**Kick-off: massage therapy robot**

Physiotherapy and wellness clinics can't find enough therapists for long, repetitive back treatments. They want a six-axis collaborative arm with a heated radio-frequency massage head, on a cabinet cart that is rolled up to the couch. Clinics run the machine themselves and pay for its repairs. We plan 300 a year, as a mid-priced machine: cost matters, after safety and uptime.

**Treatment**
- Reach 800 mm from the arm's vertical axis, head plumb, on skin 800 mm above the floor.
- Payload 5 kg, head included. Press 80 N. Strokes to 0.5 m/s, joints to 180°/s.
- Contact face at 42 °C; therapy output 470 kHz, 200 W.
- 20,000 hours of treatment.

**Room and cart**
- At most 1,100 x 700 mm on the floor with castors swung any way, and 160 kg.
- Top at 700 to 900 mm, with room for return pad, gel and oil.
- With the loaded arm stretched to the worst side, it must stand a 120 N push at 950 mm height.
- 230 V, 1,300 W.
- Oil, gel and alcohol wipes daily; arm to IP54.

**Safety**
- Patient and attendant can each stop it. The arm holds its pose when power fails, and one person can then lift it off the patient with no more than 120 N at the head.

**Interfaces**
- Tool side: ISO 9409-1-50-4-M6.
- Arm foot: four M8 on a 132 mm circle, to suit stands that clinics already own.

**Service**
- Heads change without tools. A joint's electronics come out with the arm in place and its gear undisturbed.

We have machining, sheet metal, welding, printing and assembly in house. Regular suppliers do foundry work, forging, extrusion, plastics and rubber moulding, coating, circuit boards, motors and gearing.

## Design

**What the treatment asks of the arm**

1. **Link lengths.** I take 425 mm for the upper arm and 395 mm for the forearm, with the head's axis 102 mm beyond the first wrist axis. The shoulder stands 952 mm above the floor. With the tip on skin at 800 mm, the wrist is at 800 + 388 = 1,188 mm, so the reach in the arm's plane is √(820² − 236²) + 102 = 887 mm. The upper arm runs 138 mm beside the base axis and the forearm returns to its plane, so the two can fold past each other.

2. **Worst loads.** Stretched level, 5 kg at 922 mm puts 5 × 9.81 × 0.922 = 45 N m on the shoulder. Arm and head add an estimated 88 N m, and a turned wrist can put the load a little further out. I size for 135 N m, with the 5 kg on top of the head, which is harsher than the brief. At the wrist the drag of the stroke counts as well as the weight.

**One joint, in two sizes**

3. **Module pattern.** J1 to J3 share a large module and J4 to J6 a small one. Six different joints would need six castings and six sets of spares. Large modules throughout would add about 3 × 2.8 kg at 0.87 m, or 72 N m at the shoulder, which then fails. The large barrel is 114 mm across and 123 long, the small one 80 by 98.

4. **Drive.** Each module has a frameless motor and a hollow strain-wave gear on one axis, which leaves the middle free for cables. The large motor gives 1.7 N m. At 120:1 and 70 % efficiency that is 143 N m, rated 140, the gear's permissible mean load. At 100:1 it would be 119 N m, too little. At 160:1 the motor's 3,600 rpm would give only 135°/s. The small joints use 100:1 and are rated 10 N m, 28 peak.

5. **Holding without power.** A spring-applied brake sits on each rotor: 2 N m × 120 = 240 N m at the shoulder, against 135. A guarded button opens all six while it is held, so that the arm can be lifted.

6. **Service from the cap.** Board, encoders and brake lie behind the rear bearing, under a cover with four screws. They come out that way, and gear and bearings stay. The encoder rings slide on by hand; their puller bears on the shaft's or tube's end, so no force passes the bearings.

7. **Sealing.** An O-ring seals each cover radially, so the plastic cap ring needn't squeeze it. PTFE rings narrow the running gaps to about 0.1 mm a side, and silicone bands hide the joint screws.

**Links that keep three axes parallel**

8. **Tubes.** The upper arm is a 90 mm aluminium tube with a 3 mm wall, the forearm 75 mm. A cast link would need another pattern for what is a plain length. At the lapped ends (90 over 85 mm) the shoulder's 200 N m peak gives 200,000 / 14,600 = 14 MPa. End pieces are bonded in, and a 4 mm pin at each end sets the angle while the epoxy is wet.

9. **Joint faces.** Each spigot is held by radial screws, ten M4 or eight M3, and one pin lets it enter one way only.

**A live, warm head that comes off by hand**

10. **Coupling.** A collar with an M68 x 1.5 thread draws the head up against a flat face. A cone leads it onto a 2.5 mm land, too short to wedge. A bolted flange would need tools. A key pin stops a wrongly turned head before the thread catches.

11. **Tip.** The electrode is stainless 316, 70 mm across. Its flat, 56 mm wide, spreads 80 N to 80 / 2,463 = 0.032 MPa. A PET neck insulates it from the stem. A 2 mm alumina washer parts the 15 W heater from live metal, and potting buries both.

12. **Feeling the skin.** A six-axis sensor sits above the coupling. A 40 N drag at the tip gives 40 × 0.247 = 9.9 N m there, within its 18.

**A cart that stands by its own weight**

13. **Plinth.** It is a 15 mm steel plate, 920 x 560 mm, about 60 kg. With the arm out sideways and castors trailing inward, the rest of the machine rights it with 106 × 9.81 × 0.228 = 237 N m, and the loaded arm takes 82. The 155 left equals 163 N at 950 mm. A 6 mm plate would lose 36 kg and leave about 78 N. Outriggers would get in the way beside a couch.

14. **Frame and skin.** A 100 x 5 mm tube carries the arm straight to the plinth. Four posts carry flanged steel panels, and a 3 mm ABS hood forms the top, with a sloping well for screen and stop button.

**Power and cables**

15. **Supply.** Drives run on 48 V from a 1,000 W supply. One large joint at rated torque and full speed takes 140 × 3.14 / 0.7 / 48 = 13 A before winding losses. The breaker allows 15 A lasting, so the controller plans moves within that.

16. **Routes.** Power and bus run inside, through 16 mm and 9 mm cable tubes. The therapy cable stays outside in open clips, rather than through the encoder rings, and comes off with the head. The price is loops that staff must keep clear. A spring retractor that unhooks by hand must keep them short, so that none catches a patient or a hand; its pull on the force sensor and the open clips has to be worked out.

**How the pieces are made**

- Housings, foot and elbow: sand-cast A356 with milled seats. At 900 housings of each size a year, a pattern pays and a die is hard to justify. The seats in the cored rooms get 2 mm of machining stock.
- Shafts and output flanges: turned C45; the shafts' seal lands are hardened, and lands and journals ground.
- Sleeves, tubes, bearing carriers and most of the head's metal parts: turned 6061.
- Covers and cap rings: moulded ABS with 1.5° of draft.
- Bands and collars: pressed silicone, made 2 % small so that they grip.
- Hood: thermoformed, with 3° of draft so that it leaves the tool.
- Camera pod: printed nylon, as its curved shape would need a costly mould for 300 a year.
- Cart: laser-cut plate and sheet, sawn tube, welded and powder coated.
- Bought: motors, gears, bearings, brakes, encoders, sensor, camera, generator, supplies, controller, screen and castors.

**Order of assembly**

1. Bond the stator; lower in the rotor with its bearings. Gauge the room behind the rear bearing and choose a shim.
2. From the mouth, fit seal, wave generator, gear, gap ring, output flange and cable tube.
3. From the cap, fit brake, encoders, carrier plate and board.
4. Weld the frame; fit units, hood and three panels; wire through the open back; hang the service panel.
5. Build up the arm from foot to tool flange, threading the harness, then close the caps.
6. Fit adapter, sensor, coupling, camera and head; clip on the outer cable; calibrate.

**Check against the brief**

The changes called for in 16 and below aren't yet in the model that follows. All of them hold up its release.

- Reach: met, 887 mm.
- Payload: J2 not shown yet: 135 of 140 N m is too close for an estimate, so the arm has to be weighed, and the spring below must give it room. J4 is met with the head plumb: (5 + 2.1) × 9.81 × 0.102 = 7.1 N m. Missed as a lasting load with the wrist turned to its worst: a 5 kg head centred 100 mm below the flange puts 9.81 × √(0.72² + 1.0²) = 12 N m on a joint rated 10, though under its peak of 28. J5, with that head held level, comes to 5 × 9.81 × 0.2 = 9.8 N m, right at its rating; to be tested. The small module must grow to take a gear and motor that bear 25 N m lasting, a quarter above the worst estimate for dry skin; J6 gets it too, so that two sizes remain. What it weighs more has to be added to J2's load, where only 5 N m are left without the spring below, and to the cart's push.
- Press of 80 N: on oiled skin about 9 of J4's 10 N m by estimate, too near to pass until the drag is measured. Missed as a lasting load on dry skin, at an estimated 14 to 20; there the controller eases the press, to keep J4 within its 10 N m, until the wrist has its stronger joints.
- Speed: met, 3,600 / 120 = 30 rpm, or 180°/s, and the small joints' 3,000 / 100 gives the same. A 0.5 m/s stroke across the arm at full reach needs 31°/s. Straight outward at 800 mm the elbow needs most: 0.698 × 0.5 / (0.425 × 0.395 × sin 128°) = 2.6 rad/s, or 151°/s.
- Life: J2's gear, head alone, 10,000 × (87/88)³ × 2,000/620 = 31,000 h by estimate. Missed if a full 5 kg head is always worked at full reach: about 120 N m, and 12,000 h. A balance spring at J2 must carry 30 N m of the level arm, and the heavier wrist's share on top: 10,000 × (87/90)³ × 2,000/620 = 29,000 h. J2's mean speed over real strokes and the life of the new wrist gears have to be worked out; the rest is to be tested.
- Floor space: met, about 1,000 x 640 mm over swung castor pedals.
- Mass: estimated at 130 kg, perhaps 145 once all pieces are weighed. That leaves 15 of the 160 for the heavier wrist, J2's spring, hard stops and retractor, whose weights must be added up before this can pass.
- Top: met, 800 mm, with level room beside and in front of the well for pad and bottles.
- Push: 163 N by the sum above; to be tested.
- 42 °C, 470 kHz and 200 W: heater and generator are chosen for them; skin temperature to be tested.
- 230 V, 1,300 W: with the supply at its full 1,000 W and the generator at 200, only 100 W are left for the 15 W heater and all losses. The drives' power limit has to be set from both units' efficiencies; input at full load to be tested.
- IP54 and wiping: to be tested. The running gaps must get lip seals if splashes pass, and covers, cap rings and hood another plastic if oil or alcohol cracks the ABS under load.
- Stops: met, two buttons and a patient's hand switch. Holding without power: the brakes do it, but only once the controller has drawn the head 50 mm back off the skin on the backup supply; the buyer must be asked whether that move suits. Lifting force: about 100 N by estimate with this head, to be tested; missed with a full 5 kg head, at about 130 N. J2's spring should bring that to 90 / 0.922 = 98 N before the gear's drag, to be tested; if the drag takes it past 120 N, the spring must carry more. Whether it raises a folded arm by itself when the brakes open must be tested too.
- Interfaces: met at both faces, though eight screw pockets notch the edge of the tool flange's pilot.
- Service: met for heads and joint electronics.
- Cost at 300 a year: not costed; suppliers' prices and our own hours must be added up before release.

Known weak spots: travel is limited in software alone, with no hard stops, and every joint must be gauged for its shim. Each joint must get a hard stop just past its travel, sized for full speed, so that a fault can't wind up and tear the harness. All but J2 travel 320°, which leaves 40° of the turn for one. J2 still has 350°, which leaves only 10°, too little, so it must come down as well. Where its travel ends has to be worked out together with the cart: with the arm folded, some 90° of J2 alone lay the head on the hood, and only the controller prevents that. The stops don't shield a person within the travel, who still depends on the stop buttons and the hand switch: a safety channel apart from the motion control must watch each joint's speed and load, and cut the drives by itself.

design.py (build123d, millimetres) builds the pieces and their assembly, and ends with product, the parts list, where each made piece names the folder of its shop programs. Its other words: bodies: what moves as one, the first standing still; joins: how the copies of a body hold; joints: a tree, each at 0 in the pose drawn; couples: gears, screws, belts and cables; cables: drawn only; order: each copy with the way it comes from, and how far; show: about six seconds of the product at work; yearly: how many are made in a year; spec: the ratings, loads, sizes and flows of such a product; drives: what moves each axis; tools: tool points with their payload. Part 1 of 4:

FILE: design.py
"""Massage therapy robot: a six-axis collaborative arm with a heated radio-frequency head, on a cabinet cart."""
from functools import cache
from math import cos, radians, sin, tan
from types import SimpleNamespace as Sizes

from build123d import *


# ---------------------------------------------------------------- skeleton
SHOULDER_HEIGHT, UPPER_ARM, FOREARM, FLANGE_REACH = 152, 425, 395, 100
BASE_ANGLE, SHOULDER_ANGLE, ELBOW_ANGLE, HEAD_ANGLE = 0, 39, 113, 35
WRIST_ANGLE = 180 - SHOULDER_ANGLE - ELBOW_ANGLE  # the head hangs plumb
GAP = 1  # running gap between two links
LEAD = 0.5  # lead-in chamfer
SLIP = 0.04  # play of a pilot, off the shaft
BOND, TUBE_BOND = 0.1, 0.3  # play of a bonded seat that is turned, and of one on a raw tube
SQUEEZE = 0.8  # what is left of a flat gasket's thickness
STOCK, CAST_ROUND = 2, 2  # machining stock and inside corners of castings

# ---------------------------------------------------------------- threads
PITCH = {2.5: 0.45, 3: 0.5, 4: 0.7, 5: 0.8, 6: 1, 8: 1.25, 12: 1.75}
TAP_DRILL = {2.5: 2.05, 3: 2.5, 4: 3.3, 5: 4.2, 6: 5, 8: 6.8, 12: 10.2}
CLEAR = {2.5: 2.9, 3: 3.4, 4: 4.5, 5: 5.5, 6: 6.6, 8: 9}
CAP_HEAD = {2.5: (4.5, 2), 3: (5.5, 2.5), 4: (7, 3), 5: (8.5, 4), 6: (10, 5), 8: (13, 6)}  # ISO 4762: head, key
FLUSH_HEAD = {3: (6.72, 2), 4: (8.96, 2.5), 5: (11.2, 3)}  # ISO 10642: head, key
SUNK = 0.2  # a countersunk head lies this far under a round wall

# ---------------------------------------------------------------- joint modules
# z runs from the housing's mouth to its cap, x along its branch. Screws are (thread, length).
LARGE = Sizes(
    barrel=114, length=123, branch=106, branch_z=63, branch_x=74, blend=6, nose=1.5, band_d=112, band_w=11, ring_d=116, ring_bore=98,
    wall=4, rim=97, spigot=96, spigot_z=-13, shoulder=101, radial=(4, 12), radials=10, radial_z=-7, cap_pcd=106,
    gear_d=107, gear_body=86, gear_out=68, gear_pilot=72, cup=64, gear_flange_z=24, ledge=34, gear_end=38,  # size 25 gear
    gear_screw=(5, 20), gear_pcd=96, out_screw=(6, 16), outs=8, out_pcd=50, flange_z=-8, flange_well=70, dowel=4,
    web_z=39, seal=32, bearing_z=44, journal=25, bearing_d=37, bearing_w=7, race=28.8, hub=46,
    seal_w=4, land=22, land_seal=28, clip_groove=23.9, clip_t=1.2,  # DIN 471 circlip
    stator=80, stator_bore=55, stator_z=51, stack=23, coil=4, sleeve_z=79, rotor_seat=28, rotor_collar=32, collar_z=53, shaft_bore=20,
    carrier_t=6, post=3, post_pcd=88, bay_d=24, bay_at=46, scallop_d=48, scallop_at=54,
    brake_d=70, brake_h=14, brake_screw=(3, 16), brake_pcd=62, track_d=50, track_bore=40, inner_track_d=30, tube_d=19, tube_bore=16,
    board_hole=17, board_flat=39, tie_x=-12, bore_plugs=((-29, -2.5), (-29, 11)), bay_plugs=((27, -8.5), (27, 5)), bay_turn=0, motor_plug=(0, 27.5),
    plug_in=10, minus_side=-1, power_d=2.4, power_pitch=5, motor_lead_d=2.4, motor_pitch=3.5)
SMALL = Sizes(
    barrel=80, length=98, branch=74, branch_z=49, branch_x=52, blend=10, nose=1, band_d=79, band_w=8, ring_d=81, ring_bore=65,
    wall=3.5, rim=65, spigot=66, spigot_z=-10, shoulder=69, radial=(3, 10), radials=8, radial_z=-5.5, cap_pcd=74,
    gear_d=73, gear_body=56, gear_out=42, gear_pilot=44, cup=36, gear_flange_z=18, ledge=25, gear_end=28,  # size 14 gear
    gear_screw=(3, 14), gear_pcd=65, out_screw=(4, 12), outs=6, out_pcd=30, flange_z=-6, flange_well=44, dowel=3,
    web_z=29, seal=23, bearing_z=33, journal=17, bearing_d=26, bearing_w=5, race=19.9, hub=33,
    seal_w=3, land=15, land_seal=21, clip_groove=16.2, clip_t=1,  # DIN 471 circlip
    stator=50, stator_bore=30, stator_z=42, stack=13, coil=3, sleeve_z=62, rotor_seat=19.5, rotor_collar=23, collar_z=42, shaft_bore=13,
    carrier_t=4, post=2.5, post_pcd=57, bay_d=20, bay_at=31, scallop_d=32, scallop_at=35,
    brake_d=44, brake_h=10, brake_screw=(2.5, 12), brake_pcd=37, track_d=36, track_bore=28, inner_track_d=21, tube_d=12, tube_bore=9,
    board_hole=11, board_flat=28, tie_x=-9, bore_plugs=((-18.5, -2.5), (-18.5, 8)), bay_plugs=((11.2, 7), (21.5, 10)), bay_turn=-90, motor_plug=(-2, 17.5),
    plug_in=6, minus_side=1, power_d=1.8, power_pitch=3, motor_lead_d=1.3, motor_pitch=3)
OUTPUT_Z, PILOT_DEPTH, MOUTH_DEPTH = -2, 1.5, 3  # gear's output face; how far flange and gap ring reach into the mouth
DOWEL_FLOAT = 1
GEAR_SCREWS, GEAR_START, BRAKE_SCREWS, DIAGONAL = 8, 22.5, 3, 45
SLEEVE_WALL, RIB_W, RIM_H, CARRIER_PILOT, STATOR_LEDGE, COIL_PLAY = 4, 8, 11, 3, 1, 1
WAVE_WASHER, SHIM = 0.7, 0.5  # each joint is gauged, and gets the shim that leaves its washer 0.65 to 0.7 high
SHAFT_FLAT, JOURNAL_FIT, TAIL_PLAY, TUBE_COLLAR = 0.7, 0.01, 0.03, 1.5  # journals are m5, the tail behind them f6
SHAFT_Z, LAND_SEAL_TOP, CUP_FLOOR, GROOVE_PLAY = 7, 12, 14, 0.1
SPLINES, SPLINE_W, SPLINE_PLAY = 12, 3, 0.06  # of the brake's hub
CLOCK_PIN, CLOCK_Z, CLOCK_DEPTH, CLOCK_SLOT, CLOCK_SLOT_Z = (3, 6), -5, 4, 3.1, -7  # each spigot goes in one way only
ZERO_MARK_D, ZERO_MARK_L, ZERO_MARK_OUT = 2.5, 4, 0.4
TIE_Y, TIE_HOLE, TIE_W, TIE_T, TIE_RISE, EDGE_LIP = 5, 3.2, 2.4, 1, 3.2, 1.4
WRIST_PLUG, TOOL_PLUGS = (-20, -18), ((-5.2, -12), (5.2, -12))  # mouths of sockets; of a pair, first the supply's and then the bus's
PEG_D, PEG_BACK = 3, 5.15  # hole for a Micro-Fit socket's peg, and how far it lies behind the mouth
LOW_PLUG_X, LOW_PLUG_IN, LOW_PLUG_H = 4.4, 4, 7.3  # the brake's and the encoders' upright sockets: to each side, in from the flat, high with the plug
PORT_PLUG = (9, 6)  # middle of the socket under the tool board that faces a port on +x
READER_T, PLATE_T, SPACER_H, BOARD_T = 1, 1.5, 3, 1.6
CAP_H, COVER_T, CAP_SEAT, CAP_POCKET, CAP_SCREW = 5, 1.5, 2.5, 4.8, (2.5, 8)
CAP_BOSS, COVER_SKIRT, STRETCH = 5, 3.5, 0.98
CAP_CORD, CAP_GLAND_STEP, CAP_GLAND_H = 2, 1.3, 2.7  # the O-ring is squeezed by a fifth between the housing's bore and the cover's skirt
PLASTIC_PRESS, GAP_LIP = 0.1, 0.6
SUPPORT_PLAY = 0.1  # of the cable tube in its acetal ring, which grows inward when warm
MOULD_DRAFT = tan(radians(1.5))
for j in (LARGE, SMALL):
    j.hub_z = j.bearing_z + j.bearing_w
    j.coil_pocket, j.coil_z = j.stator - 2 * STATOR_LEDGE, j.stator_z - j.coil - COIL_PLAY
    j.hub_neck, j.coil_top = j.hub - 2 * STOCK, j.stator_z + j.stack + j.coil
    j.coil_bore, j.coil_d = j.stator_bore + 4, j.stator - 6
    j.carrier_z = j.sleeve_z - CARRIER_PILOT
    j.rear_z = j.carrier_z - SHIM
    j.tail_z = j.rear_z + j.bearing_w
    j.brake_z = j.sleeve_z + j.carrier_t
    j.brake_top = j.brake_z + j.brake_h
    j.wave_z, j.shaft_top = j.gear_flange_z + 2, j.brake_top + 1
    j.land_top, j.spline_top = j.wave_z - 3.5, j.brake_z + 5
    j.track_z, j.track_top = j.shaft_top + LEAD, j.brake_top + 6
    j.track_seat, j.tube_end = j.tube_d - 1, j.tube_d - 1.2
    j.reader_z = j.brake_top + 8
    j.plate_z = j.reader_z + READER_T
    j.board_z = j.plate_z + PLATE_T + SPACER_H
    j.board_d, j.ring_seat = j.rim - 1, j.tube_d + 4
    j.socket_z = j.spigot_z - 0.5
    j.o_ring, j.gland_d, j.gland_z = j.rim - 1, j.rim + 2 * CAP_GLAND_STEP, j.length - CAP_GLAND_H
    j.tube_top = j.plate_z + PLATE_T + 1
    j.bore_mouths, j.bay_mouths = [Pos(*at) for at in j.bore_plugs], [Pos(*at) * Rot(0, 0, j.bay_turn) for at in j.bay_plugs]  # a mouth looks along its x
COIL_GROOVE = Sizes(bore=LARGE.coil_bore - 2 * COIL_PLAY, d=LARGE.coil_d + 2 * COIL_PLAY, floor=LARGE.coil_top + COIL_PLAY)  # in the large bearing carrier
ROTOR_RECESS = LARGE.hub_neck + 3  # the large rotor's magnets reach down round the shaft's collar, as far as the end of the front bearing's hub
WRIST_MOUTH, *TOOL_MOUTHS = (Pos(*at) * Rot(0, 0, 90) for at in (WRIST_PLUG, *TOOL_PLUGS))

# ---------------------------------------------------------------- links
FOOT_D, FOOT_RIM, FOOT_FLARE, FOOT_PCD, FOOT_POCKET, FOOT_SEAT = 149, 10, 52, 132, 20, 12
FOOT_H = SHOULDER_HEIGHT - LARGE.branch_z
FOOT_BORE, FOOT_DOWEL, FOOT_DOWEL_DEPTH = 112, 6, 9
UPPER_D, FORE_D = 90, 75
TUBE_WALL, LAP_WALL, LAP, SLEEVE_RIM = 3, 2.5, 25, 3
LAP_PIN, LAP_PIN_AT = (4, 6), 8  # clocks a link's end in its tube, so that J2, J3 and J4 are parallel
COLLAR_D, COLLAR_TAPER = 111, 12
ELBOW_REACH, ELBOW_DROP = 85, LARGE.branch_x + GAP
ELBOW_WALL = 4.5
UPPER_TUBE = UPPER_ARM - 2 * (LARGE.branch_x + SLEEVE_RIM)
FORE_TUBE = FOREARM - ELBOW_REACH - SMALL.branch_x - SLEEVE_RIM
STRAP_AT, STRAP_W, STRAP_T, HEAD_CABLE, CLIP_RISE = 96, 28, 2, 6, 9

# ---------------------------------------------------------------- tool flange, ISO 9409-1-50-4-M6
TOOL_Z = SMALL.branch_z - FLANGE_REACH
TOOL_D, TOOL_PILOT, TOOL_PILOT_H, TOOL_RECESS, TOOL_PCD, TOOL_DOWEL = 76, 63, 6, 31.5, 50, 6
PORT_Z, SOCKET_ANGLE, BUTTON_ANGLE, LIGHT_Z = -29, 90, 180, -14
LIGHT_ANGLES = [22.5 + 45 * k for k in range(8)]
TOOL_SEAM, FLANGE_SCREW, FLANGE_SCREWS, FLANGE_PCD = -41, (3, 8), 8, 60
FLANGE_POCKET = TOOL_PILOT_H + 2  # the screws' heads lie under the pilot's shoulder, so that a tool's recess takes the whole pilot
TOOL_FLOOR, TOOL_POST, TOOL_BOARD_D, TOOL_POST_PCD = -35, 14, 58, 36
FLANGE_SPIGOT, FLANGE_PIN = 42, (3, 8)
CAMERA_KEY, CAMERA_KEY_R, CAMERA_KEY_DEPTH = (10, 6.4), 2.5, 1  # the pocket that keys the camera socket's hexagon, so that its plug points down
CAMERA_HOLE, CAMERA_NECK, CAMERA_NUT = 5.1, 7, (8, 2.5)

# ---------------------------------------------------------------- head: z from the flange face, the camera on +x
ADAPTER_D, ADAPTER_T, ADAPTER_FLAT = 72, 10, 34
SENSOR_END, SENSOR_FACE, SENSOR_ANGLE = -38.5, -41.5, 125
SENSOR_BOSS, SENSOR_PCD, SENSOR_SEAT, SENSOR_PILOT, COUPLING_PCD = 44, 62, -32, 20, 30
COUPLING_THREAD, COUPLING_PITCH, COUPLING_END, COUPLING_WEB, COUPLING_SPIGOT = 68, 1.5, -55, -47.5, 50
COUPLING_LAND, COUPLING_CONE, COUPLING_NOSE, COUPLING_REACH, COUPLING_BORE = 2.5, 6, 47, 16, 41
NUT_D, NUT_TOP, NUT_THREAD_END, NUT_END = 73, -43, -53, -62
BARREL_D, BARREL_LIP, BARREL_END = 63, -59, -125
STEM_D, STEM_TOP, STEM_END, STEM_PORT_Z, STEM_PORT_ANGLE = 40, -78, -198, -141, 118
STEM_SCREW, STEM_SCREW_AT = (5, 12), ((180, -86), (135, -119))  # angle and z of the set screw and of the button head that clamp the stem
RELIEF_W, RELIEF_L, RELIEF_T, RELIEF_HOLES, RELIEF_PORT, RELIEF_RISE, RELIEF_ANGLE = 11, 30, 2, 22, 9, 7, 68
NECK_D, NECK_LAP, FLARE_Z, FLARE_D, NECK_END, TIP_D, TIP_END, TIP_SEAT = 38, 20, -232, 72, -268, 70, -288, 65
NECK_BORE, NECK_SCREW, NECK_ANGLES, INSERT_D, INSERT_L, INSERT_HOLE, INSERT_SUNK = 16, (3, 8), (0, 180, 270), 4, 5, 6.2, 0.12
INSULATOR_BORE, INSULATOR_D, INSULATOR_T, HEATER_BORE, HEATER_D, HEATER_T = 22, 56, 2, 32, 50, 2
STUD_FOOT, RF_LUG_X, RF_LUG_H, POTTING_H, RF_LEAD, TIP_LEAD = 0.8, 7.5, 10, 14, 2, 1.2
POD_X, POD_SCREW_Y, BRACKET_W, CAMERA_X, CAMERA_D, CAMERA_L = 46, 4.5, 22, 53, 10, 30
POD_PIN, POD_PIN_Y, POD_PIN_DEPTH = (2, 20), 8.5, 3
# sections of the camera pod: z, inner x, outer x, width
POD_ROWS = [(-72, 46, 60, 18), (-50, 45, 62, 23), (-25, 45, 64, 27), (-5, 44, 65, 28), (12, 44, 63, 27), (24, 42, 58, 24), (32, 42, 52, 18)]

# ---------------------------------------------------------------- cart: J1 stands at x = y = 0
TOP = 800
LEFT, RIGHT, NEAR, FAR = -88, 712, -238, 118
WELL_LEFT, WELL_RIGHT, WELL_NEAR = 104, 520, -28
HOOD_ROUND, HOOD_EDGE, WELL_CORNER = 65, 8, 20
HOOD_H, HOOD_T, WELL_DROP, WELL_SLOPE = 138, 3, 45, 20
HOOD_DRAFT = 3  # plumb walls would shrink onto the forming tool
PLINTH_L, PLINTH_W, PLINTH_T, PLINTH_R, CASTOR_H, CASTOR_INSET, WHEEL_D, TRAIL = 920, 560, 15, 40, 100, 30, 75, 22
PLINTH_Y = -40  # the castors stand evenly about the centre of mass
COLUMN_D, COLUMN_WALL, ARM_PLATE_T, ARM_PLATE_BORE, COLUMN_PORT = 100, 5, 19, 20, 70
POST, POST_WALL, DECK_Z, DECK_T, PANEL_T, PANEL_R, HOOD_POST_D = 40, 4, 662, 3, 1.5, 2, 30
PLATE_BREAK, SHEET_BREAK = 0.5, 0.3  # chamfers on the cut edges that a hand or a cable meets
FLOOR = CASTOR_H + PLINTH_T
MID_X, MID_Y = (LEFT + RIGHT) / 2, (NEAR + FAR) / 2
PANEL_Z, PANEL_H = FLOOR + 3, DECK_Z - FLOOR - 4
POST_X = (LEFT + PANEL_T + POST / 2, RIGHT - PANEL_T - POST / 2)
POST_Y = (NEAR + PANEL_T + POST / 2, FAR - PANEL_T - POST / 2)
POSTS = [(x, y) for x in POST_X for y in POST_Y]
POST_PLAY = 0.5  # of a post in its windows in plinth and deck; it is welded against their outer edges
# a panel lies flat on two posts and meets no other: the span between its screws, and their heights
LONG_WALL = Sizes(span=POST_X[1] - POST_X[0], screw_z=(FLOOR + 90, DECK_Z - 90))
END_WALL = Sizes(span=POST_Y[1] - POST_Y[0], screw_z=(FLOOR + 60, DECK_Z - 60))
PANEL_PLAY, PANEL_FLANGE, PANEL_HOLE, PANEL_SLOT, PANEL_RIB_W, PANEL_RIB_Z = 5, 25, 5, 11, 30, (300, 475)
HOOD_POSTS = [*((MID_X + 330 * k, -155) for k in (-1, 0, 1)), *((MID_X + 140 * k, -65) for k in (-1, 1)), (RIGHT - 90, FAR - 75)]
CASTORS = [(MID_X + a * (PLINTH_L / 2 - CASTOR_INSET), PLINTH_Y + b * (PLINTH_W / 2 - CASTOR_INSET)) for a in (-1, 1) for b in (-1, 1)]
# closed units on the plinth: middle, size
CONTROLLER = Sizes(at=(270, -2), size=(245, 180, 45))
SUPPLY = Sizes(at=(535, 10), size=(220, 105, 64))
GENERATOR = Sizes(at=(250, -153), size=(260, 110, 140))
COMPUTER = Sizes(at=(540, -132), size=(200, 150, 55))
BACKUP = Sizes(at=(42, -135), size=(80, 100, 150))
UNITS, EAR, EAR_T = (CONTROLLER, SUPPLY, GENERATOR, COMPUTER, BACKUP), 14, 2
# on a panel: from its middle, and above the floor
FAN_AT, FAN, FAN_T, FAN_HOLES, INLET_AT, INLET, INLET_HOLES = (0, 520), 80, 25, 71.5, (-80, 240), (28, 48), 40
VENT_AT, VENT, VENTS, VENT_STEP = (-130, 220), (120, 6), 8, 14
KEYHOLE_D, KEYHOLE_LIFT, HANDLE_AT, HANDLE_HOLES = 9, 7, (0, 560), 96
SERVICE_EARTH, SIDE_EARTH, INLET_EARTH, COUCH_EARTH = (320, 400), (-320, 250), (20, 250), (80, 250)
THERAPY_AT, PAD_GLAND_AT, THERAPY_THREAD = (160, 540), (260, 540), 20  # x, z on the near side
COUCH_STOP_AT, RELEASE_AT, SWITCH_AT, SWITCH_GLAND_AT = (-160, 610), (-115, 760), (-115, 500), (-160, 440)  # y, z on the end toward the couch
EARTH_X, LUG_T, LUG_L = 673, 0.8, 14
# x, y and heading of the plinth's earth lugs: for the inlet, and for the service, side, inlet and couch panels
EARTHS = [(EARTH_X, 10, 90), (EARTH_X, -45, 90), (EARTH_X, -130, -90), (EARTH_X, -110, 90), (-25, 68, 180)]
SCREEN_X, SCREEN, SCREEN_HOLES, STOP_X, STOP_HOLE, CONSOLE_Y = 265, (185, 115, 22), 75, 455, 22.5, 78  # VESA 75
PAD_AT, GEL_AT, OIL_AT = (48, -140), (222, -128), (283, -78)

DOWN = (Align.CENTER, Align.CENTER, Align.MAX)
UP = (Align.CENTER, Align.CENTER, Align.MIN)
FLIP = Rot(180, 0, 0)


# ================================================================ sketches and features
def half_section(*corners):
    """The face that is revolved about Z. A corner is (diameter, z); a third size chamfers it, or rounds it if negative."""
    with BuildSketch() as sketch:
        with BuildLine():
            Polyline([(c[0] / 2, c[1]) for c in corners], close=True)
        make_face()
        for d, z, size in (c for c in corners if len(c) == 3):
            corner = sketch.vertices().sort_by_distance((d / 2, z, 0))[0]
            chamfer(corner, size) if size > 0 else fillet(corner, -size)
    return Plane.XZ * sketch.face()


def ring_section(bore, d, z0, z1):
    return half_section((bore, z0), (d, z0), (d, z1), (bore, z1))


def polar(r, angle):
    return r * cos(radians(angle)), r * sin(radians(angle))


def circle(pcd, count, z=0, start=DIAGONAL, under=False):
    """Places on a bolt circle, looking up, or down from an underside."""
    return [Pos(*polar(pcd / 2, start + k * 360 / count), z) * Rot(180 * under, 0, 0) for k in range(count)]


def radial(d, angle, z):
    """A place on a round wall, looking outward."""
    return Rot(0, 0, angle) * Pos(d / 2, 0, z) * Rot(0, 90, 0)


def radials(j, d):
    return [radial(d, (k + 0.5) * 360 / j.radials, j.radial_z) for k in range(j.radials)]


def drilled(places, d, depth):
    with Locations(*places), Locations((0, 0, -depth)):
        Cylinder(d / 2, depth + SUNK, align=UP, mode=Mode.SUBTRACT)


def drill_depth(size, depth):
    return round(depth + 2.5 * PITCH[size], 1)


def tapped(places, size, depth, blind=True):
    drilled(places, size, depth)
    if blind:
        drilled(places, TAP_DRILL[size], drill_depth(size, depth))


def reamed(places, d, depth):
    drilled(places, d, depth)
    drilled(places, d - 0.2, depth + 0.6)


def countersunk(places, size, depth):
    mouth = FLUSH_HEAD[size][0] / 2 + SUNK
    drilled(places, CLEAR[size], depth)
    with Locations(*places), Locations((0, 0, 1)):
        Cone(size / 2, mouth + 1, mouth + 1 - size / 2, align=DOWN, mode=Mode.SUBTRACT)


def clock_hole(j):
    return [radial(j.spigot, 0, CLOCK_Z)]


def socket(j, at=Location()):
    """The bore that takes a joint's spigot, with the slot for its pin and its circle of countersunk screws."""
    with BuildPart(mode=Mode.PRIVATE) as bore:
        revolve(half_section((0, j.socket_z), (j.spigot, j.socket_z), (j.spigot, -GAP - LEAD), (j.spigot + 2 * LEAD, -GAP), (0, -GAP)), Axis.Z)
        with Locations((0, 0, CLOCK_SLOT_Z)):
            Box(j.branch / 2 + 1, CLOCK_SLOT, -CLOCK_SLOT_Z, align=(Align.MIN, Align.CENTER, Align.MIN))
    add(at * bore.part, mode=Mode.SUBTRACT)
    countersunk([at * p for p in radials(j, j.branch)], j.radial[0], (j.branch - j.spigot) / 2 + 1)


def radial_depth(j):
    return j.radial[1] - (j.branch - j.spigot) / 2 + 1.5


def branch_place(j):
    """Where the mouth of the next joint stands, seen from a housing."""
    return Pos(j.branch_x + GAP, 0, j.branch_z) * Rot(0, 90, 0)


def gear_holes(j, z):
    return circle(j.gear_pcd, GEAR_SCREWS, z, GEAR_START, under=True)


def output_holes(j, z):
    return circle(j.out_pcd, j.outs, z, 180 / j.outs, under=True)


def dowel_hole(j, z):
    return circle(j.out_pcd, 1, z, 0, under=True)


def flat_bore(j, z0, z1, play=SLIP):
    """The bore of a hub that the rotor shaft drives by its flat."""
    with BuildSketch(Plane.XY.offset(z0), mode=Mode.PRIVATE) as bore:
        Circle((j.journal + play) / 2)
        with Locations(((j.journal + SLIP) / 2 - SHAFT_FLAT, 0)):
            Rectangle(j.journal, j.journal, align=(Align.MIN, Align.CENTER), mode=Mode.SUBTRACT)
    extrude(bore.sketch, z1 - z0, dir=(0, 0, 1), mode=Mode.SUBTRACT)


def plain_ring(bore, d, z0, z1):
    with BuildPart() as ring:
        revolve(ring_section(bore, d, z0, z1), Axis.Z)
    return ring.part


# ================================================================ joint module, made pieces
def housing_skin(j):
    with BuildPart() as skin:
        Cylinder(j.barrel / 2, j.length, rotation=(0, 0, 180), align=UP)
        with BuildSketch(Plane.YZ):
            with Locations((0, j.branch_z)):
                Circle(j.branch / 2)
        extrude(amount=j.branch_x)
        fillet([e for e in skin.edges() if e.geom_type not in (GeomType.LINE, GeomType.CIRCLE)], j.blend)
        if j.barrel / 2 + j.blend > j.branch_x - j.band_w:  # the blend ends at the band's seat
            add(branch_place(j) * plain_ring(j.branch, j.branch + 2 * j.blend, -GAP - j.band_w, 0), mode=Mode.SUBTRACT)
    return skin.part


def housing_room(j):
    """The cored room: gear pot, web with its bearing hub, stator sleeve on four ribs, and the open branch"""
    sleeve, inside, less = j.stator + 2 * SLEEVE_WALL, j.barrel - 2 * j.wall, 2 * STOCK
    sleeve_top, root = j.sleeve_z + STOCK, -CAST_ROUND
    with BuildPart() as room:
        with BuildSketch(Plane.YZ):
            with Locations((0, j.branch_z)):
                Circle(j.spigot / 2 - STOCK)
        extrude(amount=j.branch_x)
        Cylinder(j.barrel / 2, j.bearing_z, align=UP, mode=Mode.SUBTRACT)
        Cylinder(sleeve / 2 + CAST_ROUND + 1, sleeve_top + 1, align=UP, mode=Mode.SUBTRACT)
        revolve(half_section(
            (0, 0), (j.gear_d - less, 0), (j.gear_d - less, j.ledge - STOCK, root), (j.gear_pilot - less, j.ledge - STOCK), (j.gear_pilot - less, j.web_z - STOCK, root),
            (j.seal - less, j.web_z - STOCK), (j.seal - less, j.hub_z), (j.hub, j.hub_z), (j.hub, j.bearing_z, root),
            (j.coil_pocket - less, j.bearing_z, root), (j.coil_pocket - less, sleeve_top), (sleeve, sleeve_top), (sleeve, j.bearing_z, root),
            (inside, j.bearing_z, root), (inside, j.length - RIM_H - 6), (j.rim - less, j.length - RIM_H), (j.rim - less, j.length), (0, j.length)), Axis.Z)
        with BuildSketch(Plane.XY.offset(j.bearing_z)):
            with PolarLocations(j.stator / 2, 4, DIAGONAL):
                Rectangle((inside - j.stator) / 2 + 1, RIB_W, align=(Align.MIN, Align.CENTER))
        extrude(amount=j.sleeve_z + STOCK - j.bearing_z, mode=Mode.SUBTRACT)
    return room.part


POST_THREAD, CAP_THREAD = 7, 7


def zero_marks(j):
    return circle(j.barrel + 2 * ZERO_MARK_OUT, 4, 0, 0, under=True)[1:]


def housing(j):
    with BuildPart() as part:
        add(housing_skin(j))
        chamfer(part.edges().filter_by(GeomType.CIRCLE).sort_by(Axis.Z)[0], j.nose)
        add(housing_room(j), mode=Mode.SUBTRACT)
        # H7 seats for gear, seal, front bearing, stator and O-ring
        revolve(half_section(
            (0, 0), (j.gear_d + 2 * LEAD, 0), (j.gear_d, LEAD), (j.gear_d, j.ledge), (j.gear_pilot + 2 * LEAD, j.ledge), (j.gear_pilot, j.ledge + LEAD),
            (j.gear_pilot, j.web_z), (j.seal + 2 * LEAD, j.web_z), (j.seal, j.web_z + LEAD), (j.seal, j.web_z + j.seal_w),
            (j.seal - 2, j.web_z + j.seal_w), (j.seal - 2, j.bearing_z), (j.bearing_d, j.bearing_z),
            (j.bearing_d, j.hub_z - LEAD), (j.bearing_d + 2 * LEAD, j.hub_z), (j.hub_neck, j.stator_z), (j.stator, j.stator_z),
            (j.stator, j.sleeve_z - LEAD), (j.stator + 2 * LEAD, j.sleeve_z), (j.rim, j.sleeve_z), (j.rim, j.gland_z), (j.gland_d, j.gland_z),
            (j.gland_d, j.length - LEAD), (j.gland_d + 2 * LEAD, j.length), (0, j.length)), Axis.Z, mode=Mode.SUBTRACT)
        # the lower end winding's pocket is cut with the stator's seat, so that it clears by 2 a side wherever the core lay
        revolve(ring_section(j.hub_neck, j.coil_pocket, j.coil_z, j.stator_z), Axis.Z, mode=Mode.SUBTRACT)
        socket(j, branch_place(j))
        tapped(gear_holes(j, j.ledge), j.gear_screw[0], j.bearing_z - j.ledge, blind=False)
        tapped(circle(j.post_pcd, 4, j.sleeve_z), j.post, POST_THREAD)
        tapped(circle(j.cap_pcd, 4, j.length), CAP_SCREW[0], CAP_THREAD)
        drilled(zero_marks(j), ZERO_MARK_D, ZERO_MARK_L)
    return part.part


def output_flange(j):
    """Its pilot centres it on the gear; the dowel lies in a radial slot, and only clocks it"""
    with BuildPart() as part:
        revolve(half_section(
            (j.tube_d, j.flange_z, LEAD), (j.flange_well, j.flange_z, -LEAD), (j.flange_well, j.spigot_z, LEAD), (j.spigot - SLIP, j.spigot_z, LEAD),
            (j.spigot - SLIP, -GAP), (j.shoulder, -GAP), (j.shoulder, MOUTH_DEPTH, LEAD), (j.gear_body + 2, MOUTH_DEPTH), (j.gear_body + 2, OUTPUT_Z + PILOT_DEPTH, -LEAD),
            (j.gear_out, OUTPUT_Z + PILOT_DEPTH, 0.3), (j.gear_out, OUTPUT_Z), (j.tube_d, OUTPUT_Z)), Axis.Z)
        drilled(output_holes(j, j.flange_z), CLEAR[j.out_screw[0]], OUTPUT_Z - j.flange_z)
        with BuildSketch(Plane.XY.offset(j.flange_z)):
            with Locations((j.out_pcd / 2, 0)):
                SlotCenterToCenter(DOWEL_FLOAT, j.dowel + SLIP)
        extrude(amount=OUTPUT_Z - j.flange_z, mode=Mode.SUBTRACT)
        tapped(radials(j, j.spigot), j.radial[0], radial_depth(j))
        reamed(clock_hole(j), CLOCK_PIN[0], CLOCK_DEPTH)
    return part.part


def cable_tube(j):
    """The output encoder's ring stands on its shoulder; its end runs in the support ring"""
    seat = j.track_seat - SLIP
    with BuildPart() as part:
        revolve(half_section((j.tube_bore, j.flange_z - TUBE_COLLAR, LEAD), (j.tube_d + 3, j.flange_z - TUBE_COLLAR), (j.tube_d + 3, j.flange_z),
                             (j.tube_d - SLIP, j.flange_z), (j.tube_d - SLIP, j.track_z), (seat, j.track_z), (seat, j.track_top), (j.tube_end, j.track_top + LEAD),
                             (j.tube_end, j.tube_top, 0.3), (j.tube_bore, j.tube_top, 0.4)), Axis.Z)
    return part.part


def shaft_blank(j, stock=0):
    """The turned shaft, with stock on the seal's land and both journals, which are ground after hardening"""
    land, journal = j.land + 2 * stock, j.journal + JOURNAL_FIT + 2 * stock
    with BuildPart() as part:
        revolve(half_section(
            (j.shaft_bore, SHAFT_Z), (land, SHAFT_Z, LEAD + stock), (land, j.land_top), (journal, j.land_top, LEAD + stock), (journal, j.hub_z),
            (j.rotor_seat, j.hub_z), (j.rotor_seat, j.hub_z + LEAD), (j.rotor_collar, j.hub_z + LEAD), (j.rotor_collar, j.collar_z),
            (j.rotor_seat - SLIP, j.collar_z), (j.rotor_seat - SLIP, j.rear_z, 0.3), (journal, j.rear_z), (journal, j.shaft_top, LEAD + stock),
            (j.shaft_bore, j.shaft_top)), Axis.Z)
    return part.part


def rotor_shaft(j):
    with BuildPart() as part:
        add(shaft_blank(j))
        revolve(ring_section(j.clip_groove, j.journal + 1, j.wave_z - j.clip_t - GROOVE_PLAY, j.wave_z), Axis.Z, mode=Mode.SUBTRACT)
        # behind the rear bearing the tail is ground to a sliding fit
        revolve(ring_section(j.journal - TAIL_PLAY, j.journal + 1, j.tail_z, j.shaft_top), Axis.Z, mode=Mode.SUBTRACT)
        # flats that drive the wave generator, which stops on its flat's end, the brake hub and the encoder ring
        for z0, z1 in ((j.land_top, j.gear_end), (j.brake_z, j.shaft_top)):
            with Locations((j.journal / 2 - SHAFT_FLAT, 0, z0)):
                Box(2, j.journal, z1 - z0, align=(Align.MIN, Align.CENTER, Align.MIN), mode=Mode.SUBTRACT)
    return part.part


def bearing_carrier(j):
    seat_z = j.tail_z + WAVE_WASHER + SHIM
    with BuildPart() as part:
        revolve(half_section((j.bearing_d, j.carrier_z, LEAD), (j.stator - SLIP, j.carrier_z, LEAD), (j.stator - SLIP, j.sleeve_z), (j.board_d, j.sleeve_z),
                             (j.board_d, j.brake_z, 0.3), (j.seal, j.brake_z), (j.seal, seat_z), (j.bearing_d, seat_z)), Axis.Z)
        if j is LARGE:  # room for the upper end winding
            revolve(ring_section(COIL_GROOVE.bore, COIL_GROOVE.d, j.carrier_z, COIL_GROOVE.floor), Axis.Z, mode=Mode.SUBTRACT)
        drilled(circle(2 * j.bay_at, 4, j.brake_z, 0)[:2], j.bay_d, j.brake_z - j.carrier_z)  # bays for the harness and the motor lead
        drilled(circle(j.post_pcd, 4, j.brake_z), CLEAR[j.post], j.carrier_t)
        tapped(circle(j.brake_pcd, BRAKE_SCREWS, j.brake_z), j.brake_screw[0], j.brake_z - j.carrier_z, blind=False)
    return part.part


def cross_outline(j, bore):
    """Four arms to the standoffs, with open bays for the plugs between them."""
    with BuildSketch(mode=Mode.PRIVATE) as sketch:
        Circle(j.board_d / 2)
        Circle(bore / 2, mode=Mode.SUBTRACT)
        with PolarLocations(j.scallop_at, 4):
            Circle(j.scallop_d / 2, mode=Mode.SUBTRACT)
        with PolarLocations(j.post_pcd / 2, 4, DIAGONAL):
            Circle(CLEAR[j.post] / 2, mode=Mode.SUBTRACT)
    return sketch.sketch


def carrier_plate(j):
    with BuildPart() as part:
        extrude(cross_outline(j, j.ring_seat), PLATE_T)
    return part.part


def support_ring(j):
    """Centres plate and encoder reader on the cable tube. Its bore allows for the press; the board's grommet shuts its flange in"""
    bore, seat, top = j.tube_end + SUPPORT_PLAY + PLASTIC_PRESS, j.ring_seat + PLASTIC_PRESS, PLATE_T + SPACER_H - EDGE_LIP
    with BuildPart() as part:
        revolve(half_section((bore, -READER_T, 0.3), (seat, -READER_T, 0.3), (seat, PLATE_T), (j.ring_seat + 3, PLATE_T), (j.ring_seat + 3, top), (bore, top)), Axis.Z)
    return part.part


def gap_ring(j):
    """Its lip lies in the gap between the links, so that it stays when the press has crept away"""
    bore, seat, lip = j.shoulder + 0.2 + PLASTIC_PRESS, j.gear_d + PLASTIC_PRESS, j.gear_d + 2.5
    with BuildPart() as part:
        revolve(half_section((bore, -GAP_LIP), (lip, -GAP_LIP), (lip, 0), (seat, 0), (seat, MOUTH_DEPTH, 0.3), (bore, MOUTH_DEPTH)), Axis.Z)
    return part.part


def peg_holes(*mouths):
    return [mouth * Pos(-PEG_BACK, 0) for mouth in mouths]


def drive_board(j):
    """All sockets are on the cap's side; the motor's leads come up past one flat, the brake's and the encoders' past the other"""
    pegs = peg_holes(WRIST_MOUTH) if j is LARGE else peg_holes(j.bore_mouths[0], j.bay_mouths[0])
    with BuildPart() as part:
        with BuildSketch():
            Circle(j.board_d / 2)
            Rectangle(j.rim, 2 * j.board_flat, mode=Mode.INTERSECT)
            with Locations((j.tie_x, -TIE_Y), (j.tie_x, TIE_Y)):
                Circle(TIE_HOLE / 2, mode=Mode.SUBTRACT)
            Circle(j.board_hole / 2, mode=Mode.SUBTRACT)
            with Locations((j.bay_at, 0)):
                Circle(j.bay_d / 2, mode=Mode.SUBTRACT)
            with PolarLocations(j.post_pcd / 2, 4, DIAGONAL):
                Circle(j.post / 2 + 0.1, mode=Mode.SUBTRACT)
            with Locations(*pegs):
                Circle(PEG_D / 2, mode=Mode.SUBTRACT)
        extrude(amount=BOARD_T)
    return part.part


def cap_gasket(j):
    """An O-ring that seals radially, and so asks no force of the cap ring or its screws"""
    with BuildPart() as part:
        Torus((j.o_ring + CAP_CORD) / 2, CAP_CORD / 2)
    return part.part


def drafted(d, rise):
    return d - 2 * rise * MOULD_DRAFT


def cap_ring(j):
    """Stands on the housing's rim, by its edge and its four screw bosses, and shuts the cover's brim in."""
    recess, hole = j.cap_pcd + 2, CLEAR[CAP_SCREW[0]]
    with BuildPart() as part:
        revolve(half_section((recess, 0), (j.ring_d, 0), (drafted(j.ring_d, CAP_H), CAP_H, -1), (drafted(j.ring_bore, CAP_H - COVER_T), CAP_H),
                             (j.ring_bore, COVER_T), (drafted(recess, COVER_T), COVER_T)), Axis.Z)
        with PolarLocations(j.cap_pcd / 2, 4, DIAGONAL):
            Cone(CAP_BOSS / 2, drafted(CAP_BOSS, -COVER_T) / 2, COVER_T, align=UP)
        with Locations(*circle(j.cap_pcd, 4, CAP_SEAT)):
            Cone(CAP_POCKET / 2, drafted(CAP_POCKET, CAP_SEAT - CAP_H) / 2, CAP_H - CAP_SEAT, align=UP, mode=Mode.SUBTRACT)
            Cone(drafted(hole, CAP_SEAT) / 2, hole / 2, CAP_SEAT, align=DOWN, mode=Mode.SUBTRACT)
    return part.part


def cover(j):
    """Its skirt plugs into the O-ring and the housing's bore, which takes the tug of a cable in its clip."""
    crown, skirt, hollow, rise = j.ring_bore - 0.9, j.rim - 0.5, j.rim - 0.5 - 2 * COVER_T, CAP_H - COVER_T
    with BuildPart() as part:
        revolve(half_section((0, rise), (drafted(hollow, rise), rise, -LEAD), (drafted(hollow, -COVER_SKIRT), -COVER_SKIRT), (skirt - 2 * LEAD, -COVER_SKIRT),
                             (drafted(skirt, CAP_GLAND_H), -CAP_GLAND_H), (skirt, 0), (j.cap_pcd, 0), (drafted(j.cap_pcd, COVER_T), COVER_T),
                             (crown, COVER_T), (drafted(crown, rise), CAP_H, -LEAD), (0, CAP_H)), Axis.Z)
        drilled(circle(j.cap_pcd, 4, COVER_T), CAP_BOSS + 0.4, COVER_T)  # notches round the ring's bosses keep it from turning
    return part.part


def band(j):
    """Hides a circle of radial screws."""
    with BuildPart() as part:
        revolve(half_section((j.branch * STRETCH, -GAP - j.band_w), (j.band_d - 1, -GAP - j.band_w, -1), (j.band_d, -GAP), (j.branch * STRETCH, -GAP)), Axis.Z)
    return part.part


def tube_pin_holes(d, length, angle):
    return [radial(d, angle, z) for z in (LAP_PIN_AT, length - LAP_PIN_AT)]


UPPER_PINS, FORE_PINS = tube_pin_holes(UPPER_D, UPPER_TUBE, 180), tube_pin_holes(FORE_D, FORE_TUBE, 0)


def link_tube(d, length, pins):
    """Both ends are faced and bored for their laps; the two pin holes are reamed in one jig."""
    bore, seat, depth = d - 2 * TUBE_WALL, d - 2 * LAP_WALL, LAP + 1
    with BuildPart() as part:
        revolve(half_section((seat, 0, LEAD), (d, 0), (d, length), (seat, length, LEAD), (seat, length - depth), (bore, length - depth), (bore, depth), (seat, depth)), Axis.Z)
        drilled(pins, LAP_PIN[0], TUBE_WALL + 1)
    return part.part


def sleeve_pin_hole(tube):
    return [radial(tube - 2 * LAP_WALL, 180, SLEEVE_RIM - GAP + LAP_PIN_AT)]


def tube_sleeve(j, tube):
    """Bonded and pinned into a link's tube; its spigot goes into a housing's branch."""
    lap, end, bore = tube - 2 * LAP_WALL - BOND, SLEEVE_RIM - GAP, j.spigot - 2 * radial_depth(j) - 3
    with BuildPart() as part:
        revolve(half_section((bore, j.spigot_z, LEAD), (j.spigot - SLIP, j.spigot_z, LEAD), (j.spigot - SLIP, -GAP), (max(tube, j.shoulder), -GAP),
                             (max(tube, j.shoulder), end), (lap, end), (lap, end + LAP, 1), (lap - 6, end + LAP, LEAD), (lap - 6, end + 6), (bore, end - 2)), Axis.Z)
        tapped(radials(j, j.spigot), j.radial[0], radial_depth(j) + 2, blind=False)
        reamed(clock_hole(j), CLOCK_PIN[0], CLOCK_DEPTH)
        drilled(sleeve_pin_hole(tube), LAP_PIN[0], LAP_PIN[1])
    return part.part


# ================================================================ joint module, bought pieces
def gear_case(j):
    """Circular spline and outer ring of the crossed-roller bearing"""
    with BuildPart() as part:
        revolve(half_section((j.gear_out + 0.1, LEAD), (j.gear_body, LEAD, LEAD), (j.gear_body, j.gear_flange_z), (j.gear_d - 0.2, j.gear_flange_z),
                             (j.gear_d - 0.2, j.ledge, LEAD), (j.gear_pilot - SLIP, j.ledge), (j.gear_pilot - SLIP, j.gear_end, LEAD), (j.cup + 0.1, j.gear_end),
                             (j.cup + 0.1, j.wave_z), (j.gear_out + 0.1, j.wave_z), (j.gear_out + 0.1, 10), (j.gear_out + 7.1, 6.5), (j.gear_out + 0.1, 3)), Axis.Z)
        drilled(gear_holes(j, j.gear_flange_z), CLEAR[j.gear_screw[0]], j.ledge - j.gear_flange_z)
    return part.part


OUTPUT_THREAD = 12


def flexspline(j):
    """The flexible cup on the inner ring of the crossed-roller bearing, with the seat of the inner seal"""
    out = j.gear_out - SLIP
    with BuildPart() as part:
        revolve(half_section((j.land_seal, OUTPUT_Z, 0.3), (out, OUTPUT_Z, 0.3), (out, 3), (out + 7, 6.5), (out, 10), (out, 12), (j.cup, 12), (j.cup, j.gear_end),
                             (j.cup - 2, j.gear_end), (j.cup - 2, CUP_FLOOR), (j.land_seal - 2, CUP_FLOOR), (j.land_seal - 2, LAND_SEAL_TOP), (j.land_seal, LAND_SEAL_TOP)), Axis.Z)
        tapped(output_holes(j, OUTPUT_Z), j.out_screw[0], OUTPUT_THREAD, blind=False)
        drilled(dowel_hole(j, OUTPUT_Z), j.dowel, OUTPUT_Z - j.flange_z)
    return part.part


def wave_generator(j):
    with BuildPart() as part:
        revolve(ring_section(0, j.cup - 2.1, j.wave_z, j.gear_end), Axis.Z)
        flat_bore(j, j.wave_z, j.gear_end)
    return part.part


def circlip(j):
    """Holds the wave generator against its thrust; its eyes are left off"""
    with BuildPart() as part:
        with BuildSketch(Plane.XY.offset(j.wave_z)):
            Circle(j.clip_groove / 2 + 2.5)
            Circle(j.clip_groove / 2, mode=Mode.SUBTRACT)
            Rectangle(j.journal, 2, align=(Align.MAX, Align.CENTER), mode=Mode.SUBTRACT)
        extrude(amount=-j.clip_t)
    return part.part


def lip_seal(shaft, d, width):
    """Its lip, at z = 0, faces the grease"""
    with BuildPart() as part:
        revolve(half_section((shaft, 0), (shaft + 2, 0), (shaft + 3, width - 1), (d - 2, width - 1), (d - 2, 0), (d + 0.2, 0), (d + 0.2, width),
                             (shaft + 1, width), (shaft, 1)), Axis.Z)
    return part.part


def stator(j):
    """Laminated stack between its two potted end windings"""
    with BuildPart() as part:
        revolve(ring_section(j.stator_bore, j.stator - SLIP, j.stator_z, j.stator_z + j.stack), Axis.Z)
        z0, z1 = j.stator_z - j.coil, j.coil_top
        revolve(half_section((j.coil_bore, z0, -1.5), (j.coil_d, z0, -1.5), (j.coil_d, z1, -1.5), (j.coil_bore, z1, -1.5)), Axis.Z)
    return part.part

def magnet_ring(j):
    with BuildPart() as part:
        revolve(half_section((j.rotor_seat, j.stator_z, 0.3), (j.stator_bore - 1, j.stator_z), (j.stator_bore - 1, j.stator_z + j.stack), (j.rotor_seat, j.stator_z + j.stack)), Axis.Z)
        if j is LARGE:  # the recess's floor stands on the shaft's collar
            revolve(ring_section(0, ROTOR_RECESS, j.stator_z, j.collar_z), Axis.Z, mode=Mode.SUBTRACT)
            chamfer(part.edges().filter_by(GeomType.CIRCLE).group_by(SortBy.RADIUS)[0].sort_by(Axis.Z)[0], 0.3)
    return part.part


def raceway(j, play):
    return [(j.race + play + out, j.bearing_w / 2 + z) for out, z in ((0, -1), (0.8, -1), (0.8, 1), (0, 1))]


def inner_race(j):
    with BuildPart() as part:
        revolve(half_section((j.journal, 0, 0.3), (j.race, 0), *raceway(j, 0), (j.race, j.bearing_w), (j.journal, j.bearing_w, 0.3)), Axis.Z)
    return part.part


def outer_race(j):
    with BuildPart() as part:
        revolve(half_section((j.race + 0.1, 0), (j.bearing_d, 0, 0.3), (j.bearing_d, j.bearing_w, 0.3), (j.race + 0.1, j.bearing_w), *raceway(j, 0.1)[::-1]), Axis.Z)
    return part.part


def preload_ring(j, height):
    """Wave washer or shim behind the rear bearing's outer ring"""
    return plain_ring(j.race + 2, j.bearing_d - 0.3, 0, height)


def brake_seat(j):
    return j.brake_z + j.brake_screw[1] - 2 * j.brake_screw[0]


def brake(j):
    """Coil, springs and armature round the friction disc"""
    disc, bore = j.brake_pcd - 7, j.journal + 7
    with BuildPart() as part:
        revolve(half_section((bore, j.brake_z), (j.brake_d, j.brake_z), (j.brake_d, j.brake_top, LEAD), (bore, j.brake_top), (bore, j.brake_z + 3.6),
                             (disc + 1, j.brake_z + 3.6), (disc + 1, j.brake_z + 1.4), (bore, j.brake_z + 1.4)), Axis.Z)
        places = circle(j.brake_pcd, BRAKE_SCREWS, j.brake_top)
        drilled(places, CLEAR[j.brake_screw[0]], j.brake_h)
        drilled(places, CAP_HEAD[j.brake_screw[0]][0] + 0.5, j.brake_top - brake_seat(j))
    return part.part


def spline(j, play=0):
    with BuildSketch(mode=Mode.PRIVATE) as sketch:
        Circle((j.journal + 4 + play) / 2)
        with PolarLocations(j.journal / 2 + 2, SPLINES):
            Rectangle(2 + play, SPLINE_W + play)
    return sketch.sketch


def brake_hub(j):
    """Stands on the rear bearing's inner ring, under the motor's encoder ring"""
    with BuildPart() as part:
        extrude(Pos(Z=j.brake_z + LEAD) * spline(j), j.spline_top - j.brake_z - LEAD)
        flat_bore(j, j.brake_z, j.spline_top)
        revolve(ring_section(j.journal + SLIP, j.rotor_seat, j.tail_z, j.brake_z + LEAD), Axis.Z)
    return part.part


def brake_disc(j):
    """Floats on the hub's splines, so that the armature grips both faces"""
    with BuildPart() as part:
        revolve(ring_section(0, j.brake_pcd - 7, j.brake_z + 1.5, j.brake_z + 3.5), Axis.Z)
        extrude(Pos(Z=j.brake_z) * spline(j, SPLINE_PLAY), j.brake_h, mode=Mode.SUBTRACT)
    return part.part


def motor_track(j):
    """Magnet ring of the rotor's encoder. It slides by hand onto the shaft's tail and flat, down to the brake's hub, on a film of removable retaining compound.
    A puller grips under its rim and bears on the shaft's end, so that no force passes the bearings"""
    hub, z = j.journal + 6, j.brake_top + LEAD
    with BuildPart() as part:
        revolve(half_section((0, j.spline_top), (hub, j.spline_top), (hub, z), (j.track_d - 4, z), (j.track_d - 4, z + 2), (j.track_d, z + 2),
                             (j.track_d, j.track_top), (j.track_bore, j.track_top), (j.track_bore, z + 1.5), (0, z + 1.5)), Axis.Z)
        flat_bore(j, j.spline_top, j.track_top, play=0)
    return part.part


def output_track(j):
    """Slides down to the cable tube's shoulder on the same compound; a puller grips under its rim and bears on the tube's end"""
    hub, z = j.track_seat + 4, j.track_top - 2.5
    with BuildPart() as part:
        revolve(half_section((j.track_seat, j.track_z, 0.2), (hub, j.track_z), (hub, z), (j.inner_track_d, z), (j.inner_track_d, j.track_top), (j.track_seat, j.track_top)), Axis.Z)
    return part.part


def encoder_reader(j):
    """Centred on the support ring. Each magnet ring is read at two opposite places, which cancels its run-out"""
    with BuildPart() as part:
        extrude(cross_outline(j, j.ring_seat + PLASTIC_PRESS + SLIP), READER_T)
        for r, start in (((j.track_d + j.track_bore) / 4, DIAGONAL), (j.inner_track_d / 2 - 1.2, -DIAGONAL)):
            with PolarLocations(r, 2, start):
                Box(2, 3, 1.2, align=DOWN)
    return part.part


def edge_grommet(j):
    """Lines the drive board's cable hole"""
    bore, lip, top = j.board_hole - 2, j.board_hole + 3, BOARD_T + 0.6
    with BuildPart() as part:
        revolve(half_section((bore, -EDGE_LIP), (lip, -EDGE_LIP), (lip, 0), (j.board_hole, 0), (j.board_hole, BOARD_T), (lip, BOARD_T), (lip, top), (bore, top, -1)), Axis.Z)
    return part.part


def harness_tie():
    """Lashes the leads to the board before they go down the bore, so that no twist or pull reaches their plugs"""
    with BuildPart() as part:
        with BuildSketch(Plane.YZ):
            with Locations((0, (BOARD_T + TIE_RISE) / 2)):
                RectangleRounded(2 * TIE_Y + TIE_T, BOARD_T + TIE_RISE + 2 * TIE_T, 1.5)
                RectangleRounded(2 * TIE_Y - TIE_T, BOARD_T + TIE_RISE, LEAD, mode=Mode.SUBTRACT)
            with Locations((TIE_Y + 1, BOARD_T + TIE_RISE)):
                Rectangle(3, 3.5)
        extrude(amount=TIE_W / 2, both=True)
    return part.part


def standoff(size, length):
    with BuildPart() as part:
        with BuildSketch():
            RegularPolygon((size + 2) / 2, 6, major_radius=False)
        extrude(amount=length)
        Cylinder(size / 2, 4 * size - 1, align=DOWN)
        drilled([Pos(0, 0, length)], size, POST_THREAD)
    return part.part


@cache
def cap_screw(size, length):
    head, key = CAP_HEAD[size]
    with BuildPart() as part:
        revolve(half_section((0, -length), (size, -length, size / 10), (size, 0), (head, 0), (head, size, size / 10), (0, size)), Axis.Z)
        with BuildSketch(Plane.XY.offset(size)):
            RegularPolygon(key / 2, 6, major_radius=False)
        extrude(amount=-0.55 * size, mode=Mode.SUBTRACT)
    return part.part


@cache
def flush_screw(size, length):
    head, key = FLUSH_HEAD[size]
    with BuildPart() as part:
        revolve(half_section((0, -length), (size, -length, size / 10), (size, (size - head) / 2), (head, 0), (0, 0)), Axis.Z)
        with BuildSketch():
            RegularPolygon(key / 2, 6, major_radius=False)
        extrude(amount=-0.44 * size, mode=Mode.SUBTRACT)
    return part.part


@cache
def button_screw(size, length):
    head, height = 1.9 * size, 0.55 * size  # ISO 7380
    with BuildPart() as part:
        revolve(half_section((0, -length), (size, -length, size / 10), (size, 0), (head, 0), (head, 0.15 * height), (0.9 * head, 0.4 * height, -size / 2),
                             (0.42 * head, height), (0, height)), Axis.Z)
        with BuildSketch(Plane.XY.offset(height)):
            RegularPolygon(FLUSH_HEAD[size][1] / 2, 6, major_radius=False)
        extrude(amount=-size / 3, mode=Mode.SUBTRACT)
    return part.part


@cache
def lock_nut(size):
    across = {3: 5.5, 4: 7}[size]  # ISO 10511
    with BuildPart() as part:
        revolve(half_section((size, 0.8 * size), (0.94 * across, 0.8 * size), (0.8 * across, size + 1), (size, size + 1)), Axis.Z)
        add(ring_nut(size, across, 0.8 * size))
    return part.part


def dowel(d, length):
    with BuildPart() as part:
        revolve(half_section((0, 0), (d, 0, 0.3), (d, length, 0.3), (0, length)), Axis.Z)
    return part.part


# ================================================================ the two sizes
def make_large_housing(): return housing(LARGE)
def make_small_housing(): return housing(SMALL)
def make_large_output_flange(): return output_flange(LARGE)
def make_small_output_flange(): return output_flange(SMALL)
def make_large_cable_tube(): return cable_tube(LARGE)
def make_small_cable_tube(): return cable_tube(SMALL)
def make_large_rotor_shaft(): return rotor_shaft(LARGE)
def make_small_rotor_shaft(): return rotor_shaft(SMALL)
def make_large_bearing_carrier(): return bearing_carrier(LARGE)
def make_small_bearing_carrier(): return bearing_carrier(SMALL)
def make_large_carrier_plate(): return carrier_plate(LARGE)
def make_small_carrier_plate(): return carrier_plate(SMALL)
def make_large_support_ring(): return support_ring(LARGE)
def make_small_support_ring(): return support_ring(SMALL)
def make_large_gap_ring(): return gap_ring(LARGE)
def make_small_gap_ring(): return gap_ring(SMALL)
def make_large_drive_board(): return drive_board(LARGE)
def make_small_drive_board(): return drive_board(SMALL)
def make_large_cap_ring(): return cap_ring(LARGE)
def make_small_cap_ring(): return cap_ring(SMALL)
def make_large_cover(): return cover(LARGE)
def make_small_cover(): return cover(SMALL)
def make_large_band(): return band(LARGE)
def make_small_band(): return band(SMALL)
def make_upper_sleeve(): return tube_sleeve(LARGE, UPPER_D)
def make_forearm_sleeve(): return tube_sleeve(SMALL, FORE_D)
def make_upper_tube(): return link_tube(UPPER_D, UPPER_TUBE, UPPER_PINS)
def make_forearm_tube(): return link_tube(FORE_D, FORE_TUBE, FORE_PINS)


# ================================================================ links
FOOT_WAIST = FOOT_H - GAP - LARGE.band_w
FOOT_SKIN = [(FOOT_D, FOOT_RIM, -4), (LARGE.band_d, FOOT_FLARE, -40), (LARGE.band_d, FOOT_WAIST), (LARGE.branch, FOOT_WAIST), (LARGE.branch, FOOT_H - GAP)]
FOOT_ROOM = [(FOOT_BORE, 0), (FOOT_BORE - 8, FOOT_SEAT), (FOOT_BORE - 10, FOOT_WAIST - 12), (LARGE.spigot - 2 * STOCK, FOOT_WAIST - 5), (LARGE.spigot - 2 * STOCK, FOOT_H - GAP)]


def make_base_foot():
    with BuildPart() as part:
        revolve(half_section((FOOT_D, 0, LEAD), *FOOT_SKIN, *FOOT_ROOM[::-1]), Axis.Z)
        socket(LARGE, Pos(0, 0, FOOT_H))
        with BuildSketch(Plane.XY.offset(FOOT_SEAT)):  # pockets for the bolt heads
            with PolarLocations(FOOT_PCD / 2 + 11, 4, DIAGONAL):
                SlotCenterToCenter(20, FOOT_POCKET)
        extrude(amount=FOOT_FLARE, mode=Mode.SUBTRACT)
        drilled(circle(FOOT_PCD, 4, FOOT_SEAT), CLEAR[8], FOOT_SEAT)
        reamed(circle(FOOT_PCD, 2, 0, 0, under=True), FOOT_DOWEL, FOOT_DOWEL_DEPTH)
        with Locations((FOOT_PCD / 2, 0)):  # the second dowel's hole is a slot, open at the rim
            Box(FOOT_D - FOOT_PCD, FOOT_DOWEL, FOOT_DOWEL_DEPTH, align=(Align.MIN, Align.CENTER, Align.MIN), mode=Mode.SUBTRACT)
    return part.part


def elbow_bend(inset=0):
    """The bend that narrows from J3's face to the forearm, or the room that lies inset under it."""
    big, small, z = LARGE.band_d / 2 - inset, FORE_D / 2 - inset, LARGE.socket_z
    low, high = -ELBOW_DROP - small, -ELBOW_DROP + small
    # guide rows: inside of the bend (x, z), outside (x, z), half width
    rows = [((big, z), (-big, z), big), ((big, -27 - inset / 2), (-big, -70 + inset / 2), big),
            ((68 - inset / 2, high), (inset / 2, low), small), ((ELBOW_REACH, high), (ELBOW_REACH, low), small)]
    halves = [Face.make_bezier_surface([[(a[0], 0, a[1]), (a[0], side * r, a[1]), (b[0], side * r, b[1]), (b[0], 0, b[1])] for a, b, r in rows],
                                       [[1, 1 / 3, 1 / 3, 1]] * len(rows)) for side in (-2, 2)]
    ends = [Face(Wire([half.edges().sort_by(axis)[-1] for half in halves])) for axis in (Axis.Z, Axis.X)]
    return Solid(Shell(halves + ends))


ELBOW_END = Pos(ELBOW_REACH, 0, -ELBOW_DROP) * Rot(0, 90, 0)
ELBOW_AXIS = Axis(ELBOW_END.position, (1, 0, 0))
ELBOW_BORE, ELBOW_LAP = 60, FORE_D - 2 * LAP_WALL - BOND
ELBOW_PIN_HOLE = [ELBOW_END * radial(ELBOW_LAP, 0, LAP_PIN_AT)]


def elbow_room():
    throat, z = LARGE.spigot - 2 * STOCK, LARGE.socket_z
    with BuildPart() as room:
        add(elbow_bend(ELBOW_WALL))
        revolve(half_section((throat, z + 1), (LARGE.band_d, z + 1), (LARGE.band_d, z - 16), (throat, z - 2)), Axis.Z, mode=Mode.SUBTRACT)
        revolve(ELBOW_END * half_section((ELBOW_BORE, 1), (FORE_D + 10, 1), (FORE_D + 10, -14), (ELBOW_BORE, -3)), ELBOW_AXIS, mode=Mode.SUBTRACT)
        revolve(ring_section(0, throat, z, -GAP), Axis.Z)
        revolve(ELBOW_END * ring_section(0, ELBOW_BORE, 0, LAP), ELBOW_AXIS)
    return room.part


def make_elbow():
    with BuildPart() as part:
        add(elbow_bend())
        revolve(ring_section(0, LARGE.branch, LARGE.socket_z, -GAP), Axis.Z)
        revolve(ELBOW_END * half_section((0, 0), (ELBOW_LAP, 0), (ELBOW_LAP, LAP, 1), (0, LAP)), ELBOW_AXIS)
        add(elbow_room(), mode=Mode.SUBTRACT)
        socket(LARGE)
        drilled(ELBOW_PIN_HOLE, *LAP_PIN)
    return part.part
